**Kick-off: three-jaw air gripper for take-out robots**

Our dealers supply moulding shops whose robots lift round plastic parts out of injection moulding machines. They want a small three-jaw pneumatic gripper with swinging jaws, at a middle price. We plan 1,000 a year.

**Work.** Parts are 38 to 40 mm across, up to 0.2 kg, up to 80 °C and easily scratched. At 6 bar the gripper must hold them at 3 g in all. Each jaw must turn with at least 0.2 N m on the part, after all losses, and close in 0.05 s. Open, it must clear a 40 mm part by 1.5 mm all round. Parts are released over a conveyor, so exact centring isn't needed.

**Air.** Supply is 3.5 to 8 bar through one 4 mm bore hose from one 3/2 valve; proof pressure is 12 bar. Venting must release the part. Customers use M5 fittings, and some can only bring air in from the side.

**Mounting.** Robot brackets are 3 to 6 mm thick, with a 10.2 to 10.5 mm hole for an M10 × 1 thread.

**Room.** Through its whole movement it must stay within 100 mm long, hose fitting included, and a 70 mm circle. Mass is at most 80 g.

**Sensing.** Dealers stock a round 4 mm magnetic switch that trips at about 3 mT. The gripper must take one, set either to show that the jaws have left the open position or to tell a held part from an empty grip.

**Abuse and upkeep.** A 100 N outward knock at a jaw's tip must do no lasting harm. Worn gripping faces must be changed with the gripper still on the robot.

We are a small turning and milling shop. Our mill has three axes, so each new direction costs a set-up, and assembly is one person at a bench with a hand press.

## Design

The holding load comes first. 0.2 kg at 3 g is 0.2 × 9.81 × 3 = 5.9 N. Three faces share it by friction, for which I take 0.5 for soft rubber on dry plastic. The 100 N knock is far larger, so the grip sizes the air side and the knock sizes the metal.

**One piston or three**

A single central piston with a 45° wedge could spread all three jaws' tails and would centre the part. To give the 77 N that the tails need together, with friction of 0.15 on the wedge, it must push with 77 × 1.15 / 0.85 = 104 N. At 6 bar, less 15% for losses, that takes a bore of about 16 mm, plus a wedge and a separate cylinder cap. It would fit, but it buys centring that nobody asked for.

I use three short radial pistons instead, one behind each jaw's tail. The cylinders are bored from outside into one solid body, and the jaws close them in. The price is that the jaws aren't linked.

Each bore is 8 mm. At 6 bar a piston gives 0.6 × 50.3 × 0.85 = 25.6 N. It acts 12 mm above the pivot when open and 11.2 mm when shut. On a 38 mm part that leaves about 250 N mm after the return spring. A 7 mm bore would leave about 180 and miss the target. At their floors, 2.5 mm from the axis, neighbouring bores come within about 0.3 mm of each other. That is acceptable because both sides of that thin place always carry the same pressure.

**The lever and its two stops**

The pivot lies 8.7 mm from the axis and 7.7 mm above the underside. The jaw swings 15°, from 3° splayed to 12° inward, for a piston stroke of 3.05 mm. A crown of 3 mm radius on the tail slides across the middle of the piston's face.

A knock must not reach the acetal pistons. When open, the tail lies on a ledge just under the bore while the piston still has 0.2 mm to its floor. When shut, a short land at the foot of the heel lies flat on the slot's floor. Above the land the heel falls back, so the hub can't wedge there.

With 100 N at the tip, the worst place is the shoulder, where the 4 mm arm is about 3.45 mm deep: 2,250 N mm / 7.9 mm³, plus 7 MPa of direct pull, is about 290 MPa. 7075-T6 yields near 500. The neck above the paddle, 4 by 3.5 mm, sees about 250 MPa. The pivot pin carries roughly 500 N in double shear, or 80 MPa on a 2 mm dowel.

**Opening on one hose**

With one hose, something other than air must open the jaws. There is no room in front of the pistons for springs, so a compression spring lies under each pivot, between a well in the body and a deep cup in the jaw's heel. It is 3 mm across, of 0.5 mm wire with 18 coils. It pushes with 7 N open and 10 N shut, and 7 × 5.3 / 12 gives 3 N at the piston when open. The piston seal is therefore a low-friction U-cup. I estimate its vented drag at 1 N, and 2 N after standing. The cup's mouth is oval so that the spring can bend as the jaw swings.

**Body, shank and air**

The body is cut from hexagon bar, 21 mm across flats. Three alternate flats carry jaws, and two of the others carry the switch and the side port. The M10 × 1 shank is turned in one piece with it, so there is no joint to leak or loosen. Two thin nuts leave about 7.6 mm for a bracket.

Air runs down the shank through a 2.5 mm passage to a 2 mm feed for each cylinder. The side port drills straight into that passage. Either M5 port takes the barb, and a plug shuts the other.

Bores, slots and pin holes are milled with the body indexed, then it is hard anodised with its fits masked. Each bore's mouth is opened to 8.7 mm down to the ledge, and an unbroken 30° cone below it folds the seal's lip in. At full stroke the seal's groove still ends 0.6 mm short of that cone.

**Jaws and gripping faces**

Milling 3,000 jaw outlines a year from plate would waste time and metal. I have a profile extruded to the jaw's side view, slice it, thin the arm to 4 mm, and cut the pivot and working faces from one zero.

The gripping faces are silicone pads, which stand the heat and are soft. Bonding would rule out changing them on the robot, so each has four moulded studs that snap through the paddle.

**Sensing**

The switch slides into a 4.3 mm keyhole slot across one flat, with a scale of 0.8 mm ticks. Only one of the two pistons beside it has a magnet. One is enough, and a second with the same pole inward would cancel its field along the switch at the slot's middle. My estimate at the scale's zero is 4.1 mT open and 2.6 on a 40 mm part. One tick nearer the magnet it is 3.7 on the part and 1.3 shut. Both settings straddle 3 mT on a 40 mm part, but not by much, and a 38 mm part comes closer to the limit in the second.

**Assembly and service**

The side plug goes in first. The magnet is staked into its piston, the seals go on, and the greased pistons are pushed in. Pads snap into the jaws. Each spring and jaw then goes into its slot, and the pin is pressed through from the side with a lead-in, with retaining compound. Nuts and barb come last, then a leak and cycling test. Pressing out one pin frees a jaw, its spring and its piston.

**Check against the brief**

- Holding 0.2 kg at 3 g: met by calculation at 6 bar along the part's axis, to be tested sideways. The pads lean in and touch at their tips first, about 30 mm below the pivot, so each presses with 250 / 30.3 = 8.3 N. Friction gives 12.4 N against 5.9. Toward one jaw only the other two pads hold by friction, with 2 × 0.5 × 8.3 × 0.87 = 7.2 N, and a part held near its top can also tilt, which must be worked out. At 3.5 bar friction along the axis gives only about 6.2 N, so the full payload needs 6 bar.
- Jaw torque: met, 0.25 N m on a 38 mm part and 0.22 fully shut, against 0.2.
- Closing in 0.05 s: to be tested. The pistons sweep only 3 × 50.3 × 3.05 = 460 mm³, so valve and hose will decide it.
- Clearance: met, 44.2 mm inside the pads at their top, or 2.1 mm all round against 1.5.
- Heat and scratching: silicone stands about 200 °C, against 80; marking is to be tested on soft parts.
- Release on venting: to be tested at both ends of the pressure range and after a dwell, because the seal's drag is an estimate.
- Proof at 12 bar: to be tested on the first bodies.
- Hose and side entry: met, with a 5.2 mm barb for the 4 mm bore and an M5 side port. Bracket: met, 7.6 mm between the nuts against 6.
- Length: met, 83 mm open and 87 shut, of 100. Circle: met, 61 mm of 70.
- Mass: met, with 70 g allowed for in the design; the pieces add up to nearer 60, of 80.
- Knock: met in the shank, at 90 MPa against 500. Open in the jaw: about 290 MPa leaves out the 0.76 mm inner corner, where a notch factor of 1.7 would reach yield, so that must be worked out. To be tested at the pivot, where the pin also bends and presses outward on a wall only 0.8 mm thick. It bends at 500 × (4.2/4 − 4/8) / 0.785 = 350 MPa or more, so a hardened ISO 8734 pin must replace the soft ISO 2338 one.
- Switch: fits; both settings are to be tested, and the second worked out for 38 mm parts. One switch can't tell all three states apart.
- Changing the faces in place: met, by 5 mm stud heads that snap through 4.3 mm holes.
- Middle price: not costed. The body's eight milling directions and the jaw and pad tooling must be priced at 1,000 a year.

If the air fails, the part drops, and at up to 0.2 kg and 80 °C it could hurt someone below. The gripper's instructions must therefore require the robot's path to be fenced off, which covers a torn hose too. They must also state that the full payload needs 6 bar.

Three weak spots stay open. A sideways jerk is resisted only by friction and the springs, so the part may shift toward one jaw until that jaw reaches its open stop; if it does at 3 g, the jaws must be linked. The slots are open to dust and need covers. Jaws that shut empty on every cycle work the springs close to their fatigue limit, so that case needs a life test.

design.py (build123d, millimetres) builds the pieces and their assembly, and ends with product, the parts list, where each made piece names the folder of its shop programs. Its other words: bodies: what moves as one, the first standing still; joins: how the copies of a body hold; joints: a tree, each at 0 in the pose drawn; stops: copies that meet at the end of a range; followers: pushed along until they touch; springs: their two ends; order: each copy with the way it comes from, and how far; show: about six seconds of the product at work; stands: false if it is held, hung or bolted down; mounted: what a wall, door or bench holds; set: formed after fitting; part_of: the larger machine; carries: the load of its use; yearly: how many are made in a year; spec: the ratings, loads, sizes and flows of such a product; drives: what moves each axis; tools: tool points with their payload.

FILE: design.py
"""Three-jaw pneumatic mini gripper, size 40, sensing version.

Air enters by the barb, runs down the hollow shank and pushes three radial pistons outward.
Each piston pushes the tail of a lever jaw, so the pads swing in; springs open the jaws again.
"""
import math

from build123d import *


def sin(degrees):
    return math.sin(math.radians(degrees))


def cos(degrees):
    return math.cos(math.radians(degrees))


def tan(degrees):
    return math.tan(math.radians(degrees))


JAWS = 3
JAW_ANGLES = [360 / JAWS * k for k in range(JAWS)]
FRONT = -90  # heading of the first jaw

# Body. Heights count from its underside, radial places from its axis.
BODY_AF = 21
BODY_H = 35
FACE_R = BODY_AF / 2
BODY_ROUND_D = 24  # the hexagon's corners are turned off
BODY_EDGE = 0.3
BORE_D = 8
BORE_Z = 19.2
BORE_FLOOR_R = 2.5
MOUTH_D, MOUTH_EDGE = 8.7, 0.15  # down to the ledge, so that the seal passes the jaw's slot untouched
LEAD_D, LEAD_ANGLE = 8.5, 30  # an unbroken cone under the ledge folds the seal's lip in
SLOT_W = 4.2
SLOT_EDGE = 0.5
SLOT_FLOOR_R = 5.5  # the jaw's heel stops on it
SLOT_END_Z = 14
SLOT_CORNER = 1.6
LEDGE_R = 9  # the open jaw's tail lies on it
PIVOT_R = 8.7
PIVOT_Z = 7.7
PIN_D, PIN_L = 2, 14  # m6 in seats reamed H7, so 0.008 tight at most, and set with retaining compound
PIN_MOUTH_D, PIN_MOUTH_Y = 2.4, 6.3  # a ball-ended lead-in on the side where the pin enters
SPRING_Z, SPRING_WELL_D, SPRING_FLOOR_R = 2.5, 3.4, 1.3

# Slot for a 4 mm round magnetic switch (C-slot), and its scale
SENSOR_ANGLE = 60
SENSOR_Z = 25.5
SENSOR_D = 4.3
SENSOR_DEPTH = 2.6
SENSOR_MOUTH = 3.4
TICKS = 7  # to each side of zero
TICK_PITCH = 0.8
TICK_SHORT, TICK_LONG = 1.1, 1.6
TICK_DEPTH, TICK_ANGLE = 0.15, 90

# Shank, in one piece with the body: M10 x 1 for a 10.2 to 10.5 bracket hole
SHANK_D, SHANK_PITCH, SHANK_L = 10, 1, 16
SHANK_EDGE = 0.7
COLLAR_H = 0.5
NECK_D, NECK_W = 8.6, 0.7  # thread relief

# M5 air ports, in the shank's top and the body's side, and the passages behind them
PORT_D, PORT_PITCH = 5, 0.8
PORT_THREAD, PORT_DEPTH = 7.5, 9  # the last 2.5 pitches are the tap's lead
PORT_POINT = 140  # of the drills
PORT_ANGLE = 300
PORT_Z = 30.2
SPOT_D, SPOT_DEPTH = 8.2, 0.7  # seat of the plug's washer
PASSAGE_D, PASSAGE_END_Z = 2.5, 18
FEED_D = 2  # from the passage into each cylinder

# Lock nuts
NUT_AF, NUT_H, NUT_ROUND_D = 14, 3.6, 15.9
NUT_CHAMFER = 30
NUT_LIFTS = (0.6, 6.9)  # above the body
NUT_TURNS = (26, 37)

# Stock M5 air fittings: barb for tube of 4 mm bore, side plug and their washers
WASHER_D, WASHER_T, WASHER_CLAMPED = 8, 0.8, 0.7
SPIGOT_L, SPIGOT_EDGE = 5, 0.5  # M5 ends of both, tightened to 1.2 N m
RELIEF_D, RELIEF_W = 3.9, 0.8
FITTING_AF, FITTING_ROUND_D = 7, 7.9
BARB_HEX_H = 2.3
STEM_D, STEM_L = 4.4, 2
BARB_CREST_D, BARB_ROOT_D, BARB_PITCH, BARBS = 5.2, 3.7, 3, 2
BARB_LAND = 0.2
BARB_BORE_D = 2
PLUG_H = 1.7
PLUG_SLOT_W, PLUG_SLOT_DEPTH = 0.8, 0.7
BARB_TURN, PLUG_TURN = 45, 100

# Piston
PISTON_D = BORE_D - 0.1
PISTON_L, PISTON_EDGE = 4.6, 0.3
PISTON_PLAY = 0.2  # off the bore's floor when the jaw is open
GROOVE_D, GROOVE_W, GROOVE_AT = 5.5, 1.6, 0.6  # at full stroke it ends 0.6 short of the lead-in

# Magnet, in the first piston only: a second one, across the switch slot's middle, would cancel its field.
# A 3 mT switch at the scale's zero tells open (4.1 mT) from gripping a 40 mm part (2.6);
# one tick nearer the magnet it tells gripping (3.7) from shut and empty (1.3).
MAGNET_D, MAGNET_H = 4, 3
MAGNET_SEAT_D = 4.1
LIP_D, LIP_T = 3.4, 0.5  # staked over the magnet

# Piston seal: a pneumatic U-cup, open toward the air, greased, in a bore of Ra 0.4.
# Vented, its lip drags about 1 N, and 2 N after standing; the spring pushes the piston home with 3 to 5 N.
SEAL_H, SEAL_BACK = 1.4, 0.55
SEAL_LIP_T, SEAL_HOLLOW_W = 0.3, 0.35
SEAL_FLARE, SEAL_HUG, SEAL_CLEAR = 0.12, 0.05, 0.1  # outer lip past the bore, inner lip past the root, back off the bore

# Jaw: u runs outward from the pivot, v upward, with the paddle upright.
OPEN_ANGLE = 3  # at rest the paddles splay by this much
SWING = 15
SHUT_ANGLE = SWING - OPEN_ANGLE
ARM_W = SLOT_W - 0.2
EYE_D, EYE_EDGE = PIN_D + 0.03, 0.3  # runs greased on the pin
TAIL_V, TAIL_U, TAIL_SLOPE, TAIL_EDGE = 13.2, 1.6, 9, 0.4
NOSE_Z, NOSE_R = 19.7, 3  # the crown on which the piston bears
NOSE_ABOVE, NOSE_BELOW = 10, 35  # slopes of its flanks
WAIST_Z, WAIST_R = 11.7, 3.3  # the land that lies on the ledge begins here
HUB_V, HUB_CLEAR, HUB_R = 0.5, 0.5, 3  # the hub stands off the slot's floor, so that the shut jaw can't wedge there
HEEL_V, HEEL_BLEND_R, HEEL_R = -6.5, 10, 0.5  # the land that stops the shut jaw begins here, far below the pivot
SHOULDER_V, SHOULDER_SLOPE, SHOULDER_R = -5.6, 10, 1
BLEND_R = 7
UNDER_V = -8.3
PADDLE_U, PADDLE_T, PADDLE_W = 19.2, 3.5, 15
PADDLE_TOP_V, PADDLE_L = -9.3, 20
PADDLE_EDGE = 0.4
NECK_R = 0.76  # the corner radius of a stock bull nose cutter
CUP_D, CUP_V, CUP_FLOOR_U = 3.2, -5.5, 6.5  # seat of the spring
CUP_MOUTH_H, CUP_MOUTH_U = 4, 1.5  # oval up to here, so that the spring bends as the jaw swings; the round rest guides it
STUD_ACROSS, STUD_ALONG = 7, 9.4
STUD_HOLE_D, STUD_LEAD = 4.3, 0.5  # countersunk on the pad's side to more than a stud's head
STUD_BORE_D = 5.2
STUD_BORE_DEPTH = 1.5

# Pad
PAD_T, PAD_HOLLOW_R = 4, 24
RIBS, RIB_PITCH, RIB_R, RIB_H = 16, 1.2, 0.45, 0.2
PAD_L = RIBS * RIB_PITCH
PAD_V = PADDLE_TOP_V - PADDLE_L + PAD_L / 2
HEAD_D, HEAD_RIM, HEAD_H, HEAD_TIP_D = 5, 0.4, 1.9, 2.6
STUD_STRETCH = 0.15  # keeps the pad drawn onto the paddle

# Return spring: 7 N open and 10 N shut, when it is still 2 longer than solid
SPRING_D, SPRING_WIRE, SPRING_COILS = 3, 0.5, 18
SPRING_FITTED, SPRING_FREE = 14.1, 17.2

# What follows from these
SHANK_TOP_Z = BODY_H + SHANK_L
PISTON_FACE_R = BORE_FLOOR_R + PISTON_PLAY + PISTON_L
STROKE = (NOSE_Z - PIVOT_Z) * sin(SWING) - (PISTON_FACE_R + NOSE_R - PIVOT_R) * (1 - cos(SWING))
PAD_U = PADDLE_U - PADDLE_T
PAD_SAG = PAD_HOLLOW_R - math.sqrt(PAD_HOLLOW_R**2 - (PADDLE_W / 2) ** 2)
HANG = (PADDLE_L - PADDLE_TOP_V) * cos(OPEN_ANGLE) - (PAD_U - PAD_T + RIB_H) * sin(OPEN_ANGLE) - PIVOT_Z  # body above the pads' tips
BARB_H = BARB_HEX_H + STEM_L + BARBS * BARB_PITCH
UP = (Align.CENTER, Align.CENTER, Align.MIN)
DOWN = (Align.CENTER, Align.CENTER, Align.MAX)


def face_plane(angle, z=0):
    """A flat of the body: x across it, y up, z out of it."""
    out = Vector(cos(angle), sin(angle), 0)
    return Plane(out * FACE_R + Vector(0, 0, z), x_dir=(-out.Y, out.X, 0), z_dir=out)


TOP_PORT = Plane.XY.offset(SHANK_TOP_Z)
SIDE_PORT = face_plane(PORT_ANGLE, PORT_Z).offset(-SPOT_DEPTH)


def body_outline():
    with BuildSketch() as outline:
        RegularPolygon(FACE_R, 6, major_radius=False, rotation=30)
        Circle(BODY_ROUND_D / 2, mode=Mode.INTERSECT)
    return outline.sketch


def ticks():
    """Place across the flat and length of each tick."""
    return [(k * TICK_PITCH, TICK_SHORT if k % 5 else TICK_LONG) for k in range(-TICKS, TICKS + 1)]


def drilled(d, depth):
    """Half the section of a drilled hole, with its point; y runs into the work."""
    return [(0, 0), (d / 2, 0), (d / 2, depth), (0, depth + d / 2 / tan(PORT_POINT / 2))]


def make_body():
    with BuildPart() as body:
        extrude(body_outline(), amount=BODY_H)
        chamfer(body.edges().group_by(Axis.Z)[0] + body.edges().group_by(Axis.Z)[-1], BODY_EDGE)

        # Shank
        outer, neck = SHANK_D / 2, NECK_D / 2
        with BuildSketch(Plane.XZ * Pos(0, BODY_H)):
            Polygon((0, 0), (outer, 0), (outer, COLLAR_H), (neck, COLLAR_H), (neck, COLLAR_H + NECK_W), (outer, COLLAR_H + NECK_W),
                    (outer, SHANK_L - SHANK_EDGE), (outer - SHANK_EDGE, SHANK_L), (0, SHANK_L), align=None)
        revolve(axis=Axis.Z)

        for angle in JAW_ANGLES:
            face, bore = face_plane(angle), face_plane(angle, BORE_Z)
            # Cylinder: its mouth, the bore with its lead-in, and its feed
            with Locations(bore):
                CounterSinkHole(MOUTH_D / 2, MOUTH_D / 2 + MOUTH_EDGE, FACE_R - LEDGE_R, 90)
                Hole(FEED_D / 2, FACE_R)
            with Locations(bore.offset(LEDGE_R - FACE_R)):
                CounterSinkHole(BORE_D / 2, LEAD_D / 2, LEDGE_R - BORE_FLOOR_R, 2 * LEAD_ANGLE)
            # Jaw slot: deep round the pivot, shallow where it opens into the mouth
            with BuildSketch(face):
                RectangleRounded(SLOT_W, 2 * SLOT_END_Z, SLOT_CORNER)
            extrude(amount=SLOT_FLOOR_R - FACE_R, mode=Mode.SUBTRACT)
            with BuildSketch(Plane(face.origin, x_dir=face.x_dir, z_dir=(0, 0, 1))):
                side = [(SLOT_W / 2, FACE_R - LEDGE_R), (SLOT_W / 2, SLOT_EDGE), (SLOT_W / 2 + SLOT_EDGE, 0)]
                Polygon(*[(-x, y) for x, y in side], *side[::-1], align=None)
            extrude(amount=BORE_Z, mode=Mode.SUBTRACT)
            with Locations(face_plane(angle, SPRING_Z)):
                Hole(SPRING_WELL_D / 2, FACE_R - SPRING_FLOOR_R)
            # Pivot, through both cheeks, and its lead-in
            pivot = Plane(face.from_local_coords((0, PIVOT_Z, PIVOT_R - FACE_R)), z_dir=face.x_dir)
            with BuildSketch(pivot):
                Circle(PIN_D / 2)
            extrude(amount=BODY_AF, both=True, mode=Mode.SUBTRACT)
            with BuildSketch(pivot.offset(PIN_MOUTH_Y) * Rot(90, 0, 0)):
                Circle(PIN_MOUTH_D / 2)
                Rectangle(PIN_MOUTH_D, FACE_R, align=(Align.CENTER, Align.MIN))
                split(bisect_by=Plane.YZ)
            revolve(axis=Axis(pivot.origin, pivot.z_dir), mode=Mode.SUBTRACT)

        # Both ports, and the passage from the top one down to the cylinders
        with Locations(face_plane(PORT_ANGLE, PORT_Z)):
            Hole(SPOT_D / 2, SPOT_DEPTH)
        for port, d, depth in ((TOP_PORT, PORT_D - PORT_PITCH, PORT_DEPTH), (SIDE_PORT, PORT_D - PORT_PITCH, PORT_DEPTH),
                               (TOP_PORT, PASSAGE_D, SHANK_TOP_Z - PASSAGE_END_Z)):
            with BuildSketch(port * Rot(-90, 0, 0)):
                Polygon(*drilled(d, depth), align=None)
            revolve(axis=Axis(port.origin, port.z_dir), mode=Mode.SUBTRACT)
        with Locations(TOP_PORT, SIDE_PORT):
            Hole(PORT_D / 2, PORT_THREAD)

        # Switch slot
        face = face_plane(SENSOR_ANGLE, SENSOR_Z)
        with BuildSketch(Plane(face.origin - face.z_dir * SENSOR_DEPTH, x_dir=face.z_dir, z_dir=face.x_dir)):
            Circle(SENSOR_D / 2)
            Rectangle(2 * SENSOR_DEPTH, SENSOR_MOUTH, align=(Align.MIN, Align.CENTER))
        extrude(amount=BODY_AF, both=True, mode=Mode.SUBTRACT)

        half = TICK_DEPTH * tan(TICK_ANGLE / 2)
        for across, length in ticks():
            with BuildSketch(Plane(face.origin + face.x_dir * across, x_dir=face.x_dir, z_dir=(0, 0, -1))):
                Polygon((-half, 0), (0, -TICK_DEPTH), (half, 0), align=None)
            extrude(amount=SENSOR_MOUTH / 2 + length, mode=Mode.SUBTRACT)
    return body.part


def on_open_jaw(r, z):
    """The u and v of a place of the body."""
    return tuple(Vector(r - PIVOT_R, z - PIVOT_Z).rotate(Axis.Z, -OPEN_ANGLE))[:2]


def jaw_corners():
    """The jaw seen along its pin: u, v and radius of each corner. The first list holds the faces that meet piston and body."""
    heel_u = lambda v: -(PIVOT_R - SLOT_FLOOR_R + v * sin(SHUT_ANGLE)) / cos(SHUT_ANGLE)  # flat on the slot's floor when shut
    to_peak, lean = NOSE_R / cos((NOSE_ABOVE + NOSE_BELOW) / 2), (NOSE_BELOW - NOSE_ABOVE) / 2
    peak_r, peak_z = PISTON_FACE_R + NOSE_R - to_peak * cos(lean), NOSE_Z - to_peak * sin(lean)  # where the nose's flanks meet
    peak_u, peak_v = on_open_jaw(peak_r, peak_z)
    blend_v = (SHOULDER_V + (PADDLE_U - TAIL_U - TAIL_V * tan(TAIL_SLOPE)) * tan(SHOULDER_SLOPE)) / (1 - tan(TAIL_SLOPE) * tan(SHOULDER_SLOPE))
    tip_v = PADDLE_TOP_V - PADDLE_L
    inner = [
        (peak_u + (TAIL_V - peak_v) * tan(NOSE_ABOVE + OPEN_ANGLE), TAIL_V, TAIL_EDGE),
        (peak_u, peak_v, NOSE_R),
        (*on_open_jaw(LEDGE_R, peak_z - (LEDGE_R - peak_r) / tan(NOSE_BELOW)), WAIST_R),
        (*on_open_jaw(LEDGE_R, WAIST_Z), WAIST_R),
        (heel_u(HUB_V) + HUB_CLEAR, HUB_V, HUB_R),
        (heel_u(HEEL_V), HEEL_V, HEEL_BLEND_R),
        (heel_u(UNDER_V), UNDER_V, HEEL_R),
    ]
    outer = [
        (PAD_U, UNDER_V, NECK_R),
        (PAD_U, tip_v, PADDLE_EDGE),
        (PADDLE_U, tip_v, PADDLE_EDGE),
        (PADDLE_U, SHOULDER_V, SHOULDER_R),
        (TAIL_U + (TAIL_V - blend_v) * tan(TAIL_SLOPE), blend_v, BLEND_R),
        (TAIL_U, TAIL_V, TAIL_EDGE),
    ]
    return inner, outer


def rounded(corners):
    with BuildSketch() as profile:
        Polygon(*[(u, v) for u, v, _ in corners], align=None)
        for u, v, radius in corners:
            fillet(profile.vertices().sort_by_distance((u, v, 0))[0], radius)
    return profile.sketch


def make_jaw():
    """x is u, z is v, and the pin lies on the y axis."""
    inner, outer = jaw_corners()
    with BuildPart() as jaw:
        with BuildSketch(Plane.XZ):
            add(rounded(inner + outer))
        extrude(amount=PADDLE_W / 2, both=True)
        # Above the paddle the jaw is thinned to run in its slot
        with BuildSketch(Plane.YZ):
            with Locations((ARM_W / 2, PADDLE_TOP_V)):
                RectangleRounded(PADDLE_W, 2 * TAIL_V, NECK_R, align=(Align.MIN, Align.MIN))
            mirror(about=Plane.YZ)
        extrude(amount=2 * PADDLE_U, both=True, mode=Mode.SUBTRACT)
        with Locations(Plane.XZ.offset(ARM_W / 2), (-Plane.XZ).offset(ARM_W / 2)):
            CounterSinkHole(EYE_D / 2, EYE_D / 2 + EYE_EDGE, ARM_W, 90)
        # Cup for the spring
        with BuildSketch(Plane.YZ * Pos(0, CUP_V, CUP_FLOOR_U)):
            Circle(CUP_D / 2)
        extrude(amount=-PIVOT_R, mode=Mode.SUBTRACT)
        with BuildSketch(Plane.YZ * Pos(0, CUP_V, CUP_MOUTH_U)):
            SlotOverall(CUP_MOUTH_H, CUP_D, rotation=90)
        extrude(amount=-PIVOT_R, mode=Mode.SUBTRACT)
        # Holes that hold the pad, and their lead-ins
        with Locations(Plane.YZ.offset(PADDLE_U) * Pos(0, PAD_V)):
            with GridLocations(STUD_ACROSS, STUD_ALONG, 2, 2):
                CounterBoreHole(STUD_HOLE_D / 2, STUD_BORE_D / 2, STUD_BORE_DEPTH, PADDLE_T)
                with Locations((0, 0, -PADDLE_T)):
                    Cone(STUD_HOLE_D / 2 + STUD_LEAD, STUD_HOLE_D / 2, STUD_LEAD, align=UP, mode=Mode.SUBTRACT)
    return jaw.part


def make_pad():
    """Its back lies on z = 0 with the studs upward; y runs along the paddle."""
    neck = PADDLE_T - STUD_BORE_DEPTH - STUD_STRETCH
    with BuildPart() as pad:
        Box(PADDLE_W, PAD_L, PAD_T, align=DOWN)
        # Hollow face with crosswise ribs, turned about the axis of the part that it grips
        axis_z = PAD_SAG - PAD_T - PAD_HOLLOW_R
        root = PAD_HOLLOW_R + RIB_H
        with BuildSketch(Plane.YZ * Pos(0, axis_z)) as hollow:
            Rectangle(PAD_L + RIB_PITCH, root, align=(Align.CENTER, Align.MIN))
            with Locations((0, PAD_HOLLOW_R + RIB_R)):
                with GridLocations(RIB_PITCH, 0, RIBS, 1):
                    Circle(RIB_R, mode=Mode.SUBTRACT)
            fillet(hollow.vertices().group_by(Axis.Y)[-1].sort_by(Axis.X)[1:-1], RIB_R)
        revolve(axis=Axis((0, 0, axis_z), (0, 1, 0)), mode=Mode.SUBTRACT)
        # Studs, whose cones lead the heads through the paddle
        with GridLocations(STUD_ACROSS, STUD_ALONG, 2, 2):
            Cylinder(STUD_HOLE_D / 2, neck, align=UP)
            with Locations((0, 0, neck)):
                Cylinder(HEAD_D / 2, HEAD_RIM, align=UP)
            with Locations((0, 0, neck + HEAD_RIM)):
                Cone(HEAD_D / 2, HEAD_TIP_D / 2, HEAD_H - HEAD_RIM, align=UP)
    return pad.part


def make_piston():
    """The air acts on z = 0; the top face pushes the jaw's tail."""
    with BuildPart() as piston:
        Cylinder(PISTON_D / 2, PISTON_L, align=UP)
        chamfer(piston.edges().filter_by(GeomType.CIRCLE), PISTON_EDGE)
        with BuildSketch(Plane.XY.offset(GROOVE_AT)):
            Circle(PISTON_D)
            Circle(GROOVE_D / 2, mode=Mode.SUBTRACT)
        extrude(amount=GROOVE_W, mode=Mode.SUBTRACT)
    return piston.part


def make_magnet_piston():
    with BuildPart() as piston:
        add(make_piston())
        # The magnet's seat, and the lip that shuts it in
        with Locations((0, 0, LIP_T)):
            Cylinder(MAGNET_SEAT_D / 2, MAGNET_H, align=UP, mode=Mode.SUBTRACT)
        Hole(LIP_D / 2, LIP_T)
    return piston.part


def hex_head(across_flats, round_d, height, both=False):
    """A hexagon on z = 0 with its corners turned off, chamfered on top or on both faces."""
    flat, corner = across_flats / 2, round_d / 2
    drop = (corner - flat) * tan(NUT_CHAMFER)
    foot = [(flat, 0), (corner, drop)] if both else [(corner, 0)]
    with BuildPart() as head:
        with BuildSketch(Plane.XZ):
            Polygon((0, 0), *foot, (corner, height - drop), (flat, height), (0, height), align=None)
        revolve(axis=Axis.Z)
        with BuildSketch():
            RegularPolygon(flat, 6, major_radius=False)
        extrude(amount=height, mode=Mode.INTERSECT)
    return head.part


def spigot():
    """The M5 end of a fitting, below z = 0, with its thread relief."""
    outer, relief = PORT_D / 2, RELIEF_D / 2
    with BuildPart() as end:
        with BuildSketch(Plane.XZ):
            Polygon((0, -SPIGOT_L), (outer - SPIGOT_EDGE, -SPIGOT_L), (outer, SPIGOT_EDGE - SPIGOT_L),
                    (outer, -RELIEF_W), (relief, -RELIEF_W), (relief, 0), (0, 0), align=None)
        revolve(axis=Axis.Z)
    return end.part


def make_lock_nut():
    with BuildPart() as nut:
        add(hex_head(NUT_AF, NUT_ROUND_D, NUT_H, both=True))
        Hole(SHANK_D / 2)
    return nut.part


def make_hose_barb():
    with BuildPart() as barb:
        add(hex_head(FITTING_AF, FITTING_ROUND_D, BARB_HEX_H))
        add(spigot())
        with Locations((0, 0, BARB_HEX_H)):
            Cylinder(STEM_D / 2, STEM_L, align=UP)
        with Locations(*[(0, 0, BARB_HEX_H + STEM_L + k * BARB_PITCH) for k in range(BARBS)]):
            Cylinder(BARB_CREST_D / 2, BARB_LAND, align=UP)
            with Locations((0, 0, BARB_LAND)):
                Cone(BARB_CREST_D / 2, BARB_ROOT_D / 2, BARB_PITCH - BARB_LAND, align=UP)
        Hole(BARB_BORE_D / 2)
    return barb.part


def make_side_plug():
    with BuildPart() as plug:
        add(hex_head(FITTING_AF, FITTING_ROUND_D, PLUG_H))
        add(spigot())
        with Locations((0, 0, PLUG_H)):
            Box(2 * FITTING_AF, PLUG_SLOT_W, PLUG_SLOT_DEPTH, align=DOWN, mode=Mode.SUBTRACT)
    return plug.part


def make_sealing_washer():
    with BuildPart() as washer:
        Cylinder(WASHER_D / 2, WASHER_T)
        Hole(PORT_D / 2)
    return washer.part


def make_return_spring():
    with BuildPart() as spring:
        Cylinder(SPRING_D / 2, SPRING_FITTED, align=UP)
        Hole(SPRING_D / 2 - SPRING_WIRE)
    return spring.part


def make_pivot_pin():
    with BuildPart() as pin:
        Cylinder(PIN_D / 2, PIN_L, align=UP)
        chamfer(pin.edges().filter_by(GeomType.CIRCLE), PIN_D / 10)
    return pin.part


def make_magnet():
    with BuildPart() as magnet:
        Cylinder(MAGNET_D / 2, MAGNET_H, align=UP)
        chamfer(magnet.edges().filter_by(GeomType.CIRCLE), MAGNET_H / 10)
    return magnet.part


def make_piston_seal():
    """Drawn free, with its lips on z = 0 and its back upward."""
    root, back, fork = GROOVE_D / 2, BORE_D / 2 - SEAL_CLEAR, SEAL_H - SEAL_BACK
    inner, outer, middle = root - SEAL_HUG, BORE_D / 2 + SEAL_FLARE, (root + back) / 2
    with BuildPart() as seal:
        with BuildSketch(Plane.XZ):
            Polygon((inner, 0), (inner + SEAL_LIP_T, 0), (middle - SEAL_HOLLOW_W / 2, fork), (middle + SEAL_HOLLOW_W / 2, fork),
                    (outer - SEAL_LIP_T, 0), (outer, 0), (back, fork), (back, SEAL_H), (root, SEAL_H), (root, fork), align=None)
        revolve(axis=Axis.Z)
    return seal.part


# Places
BODY_AT = Pos(0, 0, HANG) * Rot(0, 0, FRONT)
STATIONS = [BODY_AT * Rot(0, 0, angle) for angle in JAW_ANGLES]  # x points out through each jaw
OUTWARD = Rot(0, 90, 0)
JAW_AT = Pos(PIVOT_R, 0, PIVOT_Z) * Rot(0, -OPEN_ANGLE, 0)
PAD_AT = JAW_AT * Plane.YZ.location * Pos(0, PAD_V, PAD_U)
SPRING_AXIS_Z = (JAW_AT * Pos((CUP_MOUTH_U + CUP_FLOOR_U) / 2, 0, CUP_V)).position.Z  # as the open jaw's cup holds it
PISTON_AT = Pos(BORE_FLOOR_R + PISTON_PLAY, 0, BORE_Z) * OUTWARD
BARB_AT, PLUG_AT = (BODY_AT * port.offset(WASHER_CLAMPED).location for port in (TOP_PORT, SIDE_PORT))

if __name__ == "__main__":
    jaw, pad, piston, spring = make_jaw(), make_pad(), make_piston(), make_return_spring()
    pin, piston_seal, nut, washer = make_pivot_pin(), make_piston_seal(), make_lock_nut(), make_sealing_washer()
    assembly = Compound(children=[
        BODY_AT * make_body(),  # Body-1
        *[Pos(0, 0, HANG + BODY_H + lift) * Rot(0, 0, turn) * nut for lift, turn in zip(NUT_LIFTS, NUT_TURNS)],  # Lock nut
        *[at * Pos(0, 0, -WASHER_CLAMPED / 2) * washer for at in (BARB_AT, PLUG_AT)],  # Sealing washer
        BARB_AT * Rot(0, 0, BARB_TURN) * make_hose_barb(),  # Hose barb-1
        PLUG_AT * Rot(0, 0, PLUG_TURN) * make_side_plug(),  # Side plug-1
        STATIONS[0] * PISTON_AT * make_magnet_piston(),  # Magnet piston-1
        STATIONS[0] * PISTON_AT * Pos(0, 0, LIP_T) * make_magnet(),  # Magnet-1
        *[at * PISTON_AT * piston for at in STATIONS[1:]],  # Piston
        *[at * PISTON_AT * Pos(0, 0, GROOVE_AT + GROOVE_W - SEAL_H) * piston_seal for at in STATIONS],  # Piston seal
        *[at * Pos(SPRING_FLOOR_R, 0, SPRING_AXIS_Z) * OUTWARD * spring for at in STATIONS],  # Return spring
        *[at * JAW_AT * jaw for at in STATIONS],  # Jaw
        *[at * PAD_AT * pad for at in STATIONS],  # Pad
        *[at * Pos(PIVOT_R, PIN_L / 2, PIVOT_Z) * Rot(90, 0, 0) * pin for at in STATIONS],  # Pivot pin
    ])


def point(k, x, y, z):
    """A point of station k, given outward, sideways and up from the middle of the body's underside."""
    return list((STATIONS[k - 1] * Pos(x, y, z)).position)


def way(k, x, y, z):
    return list(Vector(x, y, z).rotate(Axis.Z, FRONT + JAW_ANGLES[k - 1]))


def thread(male, d, pitch, start, end):
    return {"male": male, "d": d, "pitch": pitch, "from": list(start), "to": list(end)}


EACH = range(1, JAWS + 1)
PISTONS = {k: f"Piston-{k - 1}" if k > 1 else "Magnet piston-1" for k in EACH}
MAGNETS = {k: [] if k > 1 else ["Magnet-1"] for k in EACH}
WORKING_BAR, MOST_BAR, PROOF_BAR = 6, 8, 12
EFFICIENCY = 0.85
NEWTONS_A_BAR = 0.1 * math.pi * BORE_D**2 / 4 * EFFICIENCY
CLOSING_SECONDS = 0.05
JAW_TORQUE = 200  # N mm, rated on a part at the working pressure, after spring and friction
PAYLOAD_KG, MOST_G = 0.2, 3
HAND_NEWTONS = 100
ANODISED = "#a8968c anodised aluminium"
PLATED_BRASS = {"material": "brass C360", "finish": "nickel"}
SPIGOT_THREAD = thread(True, PORT_D, PORT_PITCH, (0, 0, -RELIEF_W), (0, 0, -SPIGOT_L))
PADDLE_TIP = (JAW_AT * Pos(PADDLE_U, 0, PADDLE_TOP_V - PADDLE_L)).position

# Supply: compressed air, 3.5 to 8 bar, from one 3/2 valve on the robot.
# There is no wiring: the magnetic switch is an option, and its slot is empty.
product = {
    "name": "Three-jaw pneumatic mini gripper, size 40, sensing version",
    "yearly": 1000,
    "pieces": {
        "Body": {"folder": "body", "material": "aluminium 7075-T6", "finish": ANODISED, "threads": [
            thread(True, SHANK_D, SHANK_PITCH, TOP_PORT.origin, (0, 0, BODY_H + COLLAR_H + NECK_W)),
            *[thread(False, PORT_D, PORT_PITCH, port.origin, port.offset(-PORT_THREAD).origin) for port in (TOP_PORT, SIDE_PORT)]]},
        "Jaw": {"folder": "jaw", "material": "aluminium 7075-T6", "finish": ANODISED},
        "Pad": {"folder": "pad", "material": "silicone", "finish": "#1450dc rubber"},
        "Piston": {"folder": "piston", "material": "acetal (POM)", "finish": "white plastic"},
        "Magnet piston": {"folder": "magnet_piston", "material": "acetal (POM)", "finish": "white plastic", "set": True},
        "Lock nut": {"bought": f"thin hexagon nut M{SHANK_D} x {SHANK_PITCH}, {NUT_AF} across flats", **PLATED_BRASS, "grams": 2.7,
                     "threads": [thread(False, SHANK_D, SHANK_PITCH, (0, 0, 0), (0, 0, NUT_H))]},
        "Hose barb": {"bought": f"pneumatic barb fitting M{PORT_D} for tube of 4 bore", **PLATED_BRASS, "grams": 2.3, "threads": [SPIGOT_THREAD]},
        "Side plug": {"bought": f"pneumatic blanking plug M{PORT_D}, hexagon head", **PLATED_BRASS, "grams": 1.3, "threads": [SPIGOT_THREAD]},
        "Return spring": {"folder": "return_spring", "material": "spring steel", "finish": "blackened steel"},  # phosphated
        "Pivot pin": {"bought": f"ISO2338 {PIN_D}x{PIN_L}"},  # m6, ground
        "Piston seal": {"bought": f"low-friction pneumatic U-cup lip seal {BORE_D} x {GROOVE_D} x {SEAL_H}, greased",
                        "material": "rubber NBR", "finish": "black rubber", "grams": 0.03},
        "Magnet": {"bought": f"MAGNET {MAGNET_D}x{MAGNET_H}"},  # neodymium N52, either pole inward
        "Sealing washer": {"bought": f"red fibre sealing washer M5, {PORT_D} x {WASHER_D} x {WASHER_T}",
                           "material": "vulcanised fibre", "finish": "#d9565c plastic", "grams": 0.03},  # bare red fibre
    },
    "bodies": {
        "body": ["Body-1"],
        **{f"piston {k}": [PISTONS[k], f"Piston seal-{k}", *MAGNETS[k]] for k in EACH},
        **{f"jaw {k}": [f"Jaw-{k}", f"Pad-{k}"] for k in EACH},
    },
    "joins": [
        *[[f"Pivot pin-{k}", "Body-1", "press"] for k in EACH],
        ["Magnet piston-1", "Magnet-1", "stake"],
        *[[f"Pad-{k}", f"Jaw-{k}", "snap"] for k in EACH],
    ],
    "joints": [
        *[{"name": f"piston {k}", "type": "slide", "on": "body", "moves": f"piston {k}",
           "at": point(k, PISTON_FACE_R, 0, BORE_Z), "axis": way(k, 1, 0, 0), "range": [-PISTON_PLAY, STROKE]} for k in EACH],
        *[{"name": f"jaw {k}", "type": "hinge", "on": "body", "moves": f"jaw {k}",
           "at": point(k, PIVOT_R, 0, PIVOT_Z), "axis": way(k, 0, 1, 0), "range": [0, SWING]} for k in EACH],
    ],
    "followers": [{"joint": f"jaw {k}", "between": [f"Jaw-{k}", PISTONS[k]], "toward": -1} for k in EACH],
    "stops": [
        *[{"joint": f"piston {k}", "at": -PISTON_PLAY, "between": [PISTONS[k], "Body-1"]} for k in EACH],
        *[{"joint": f"jaw {k}", "at": end, "between": [f"Jaw-{k}", "Body-1"]} for k in EACH for end in (0, SWING)],
    ],
    "springs": [{"copy": f"Return spring-{k}", "from": ["body", point(k, SPRING_FLOOR_R, 0, SPRING_AXIS_Z)],
                 "to": [f"jaw {k}", point(k, SPRING_FLOOR_R + SPRING_FITTED, 0, SPRING_AXIS_Z)]} for k in EACH],
    "drives": [{"joint": f"piston {k}", "by": ["Body-1", PISTONS[k]], "rated": WORKING_BAR * NEWTONS_A_BAR,
                "peak": MOST_BAR * NEWTONS_A_BAR, "speed": STROKE / CLOSING_SECONDS} for k in EACH],
    "tools": [{"on": "Pad-1", "at": [0, 0, HANG + PIVOT_Z + PAD_V], "payload_kg": PAYLOAD_KG}],
    "carries": [{"on": [f"Pad-{k}" for k in EACH], "newtons": 9.81 * PAYLOAD_KG * MOST_G}],
    "order": [
        {"put": ["Body-1"]},
        {"put": ["Sealing washer-2"], "from": list(PLUG_AT.z_axis.direction), "travel": 10},
        {"put": ["Side plug-1"], "from": list(PLUG_AT.z_axis.direction), "travel": 12},
        *[step for k in EACH for step in (
            {"group": f"piston {k}", "steps": [
                {"put": [PISTONS[k]]},
                *[{"put": [copy], "from": way(k, -1, 0, 0), "travel": 6} for copy in (*MAGNETS[k], f"Piston seal-{k}")]]},
            {"put": [f"@piston {k}"], "from": way(k, 1, 0, 0), "travel": 15})],
        *[step for k in EACH for step in (
            {"put": [f"Return spring-{k}"], "from": way(k, 1, 0, 0), "travel": 15},
            {"group": f"jaw {k}", "steps": [
                {"put": [f"Jaw-{k}"]},
                {"put": [f"Pad-{k}"], "from": way(k, -cos(OPEN_ANGLE), 0, -sin(OPEN_ANGLE)), "travel": 6}]},
            {"put": [f"@jaw {k}"], "from": way(k, 1, 0, 0), "travel": 15},
            {"put": [f"Pivot pin-{k}"], "from": way(k, 0, 1, 0), "travel": 20})],
        {"put": ["Lock nut-1"], "from": [0, 0, 1], "travel": 20},
        {"put": ["Lock nut-2"], "from": [0, 0, 1], "travel": 15},
        {"put": ["Sealing washer-1"], "from": [0, 0, 1], "travel": 10},
        {"put": ["Hose barb-1"], "from": [0, 0, 1], "travel": 12},
    ],
    "show": [{"move": {f"piston {k}": share * STROKE for k in EACH}, "seconds": seconds}
             for share, seconds in ((0.6, 1), (0.6, 1), (0, 1), (1, 1), (1, 0.5), (0, 1))],
    "stands": False,
    "mounted": ["Lock nut-1", "Lock nut-2"],  # loose until the robot's bracket is clamped between them
    "part_of": "take-out robot of an injection moulding machine",
    "spec": {
        "grams": 70,
        "mates": [["Body-1", "M10x1"]],
        "loads": [
            {"in": "Body-1", "bar": PROOF_BAR},
            *[{"joint": f"piston {k}", "newtons": MOST_BAR * NEWTONS_A_BAR} for k in EACH],
            {"on": "Jaw-1", "newtons": HAND_NEWTONS, "way": way(1, 1, 0, 0), "at": point(1, *PADDLE_TIP)},
        ],
        "work": [{"drive": f"piston {k}", "by": "fluid", "out": f"jaw {k}", "travel": SWING, "newtons": JAW_TORQUE,
                  "rated": WORKING_BAR * NEWTONS_A_BAR} for k in EACH],
        "flows": [{"of": "air", "bar": MOST_BAR, "in": list((BARB_AT * Pos(0, 0, BARB_H - 1)).position),
                   "out": point(k, BORE_FLOOR_R - 0.5, 0, BORE_Z), "bore": 2} for k in EACH],
    },
}
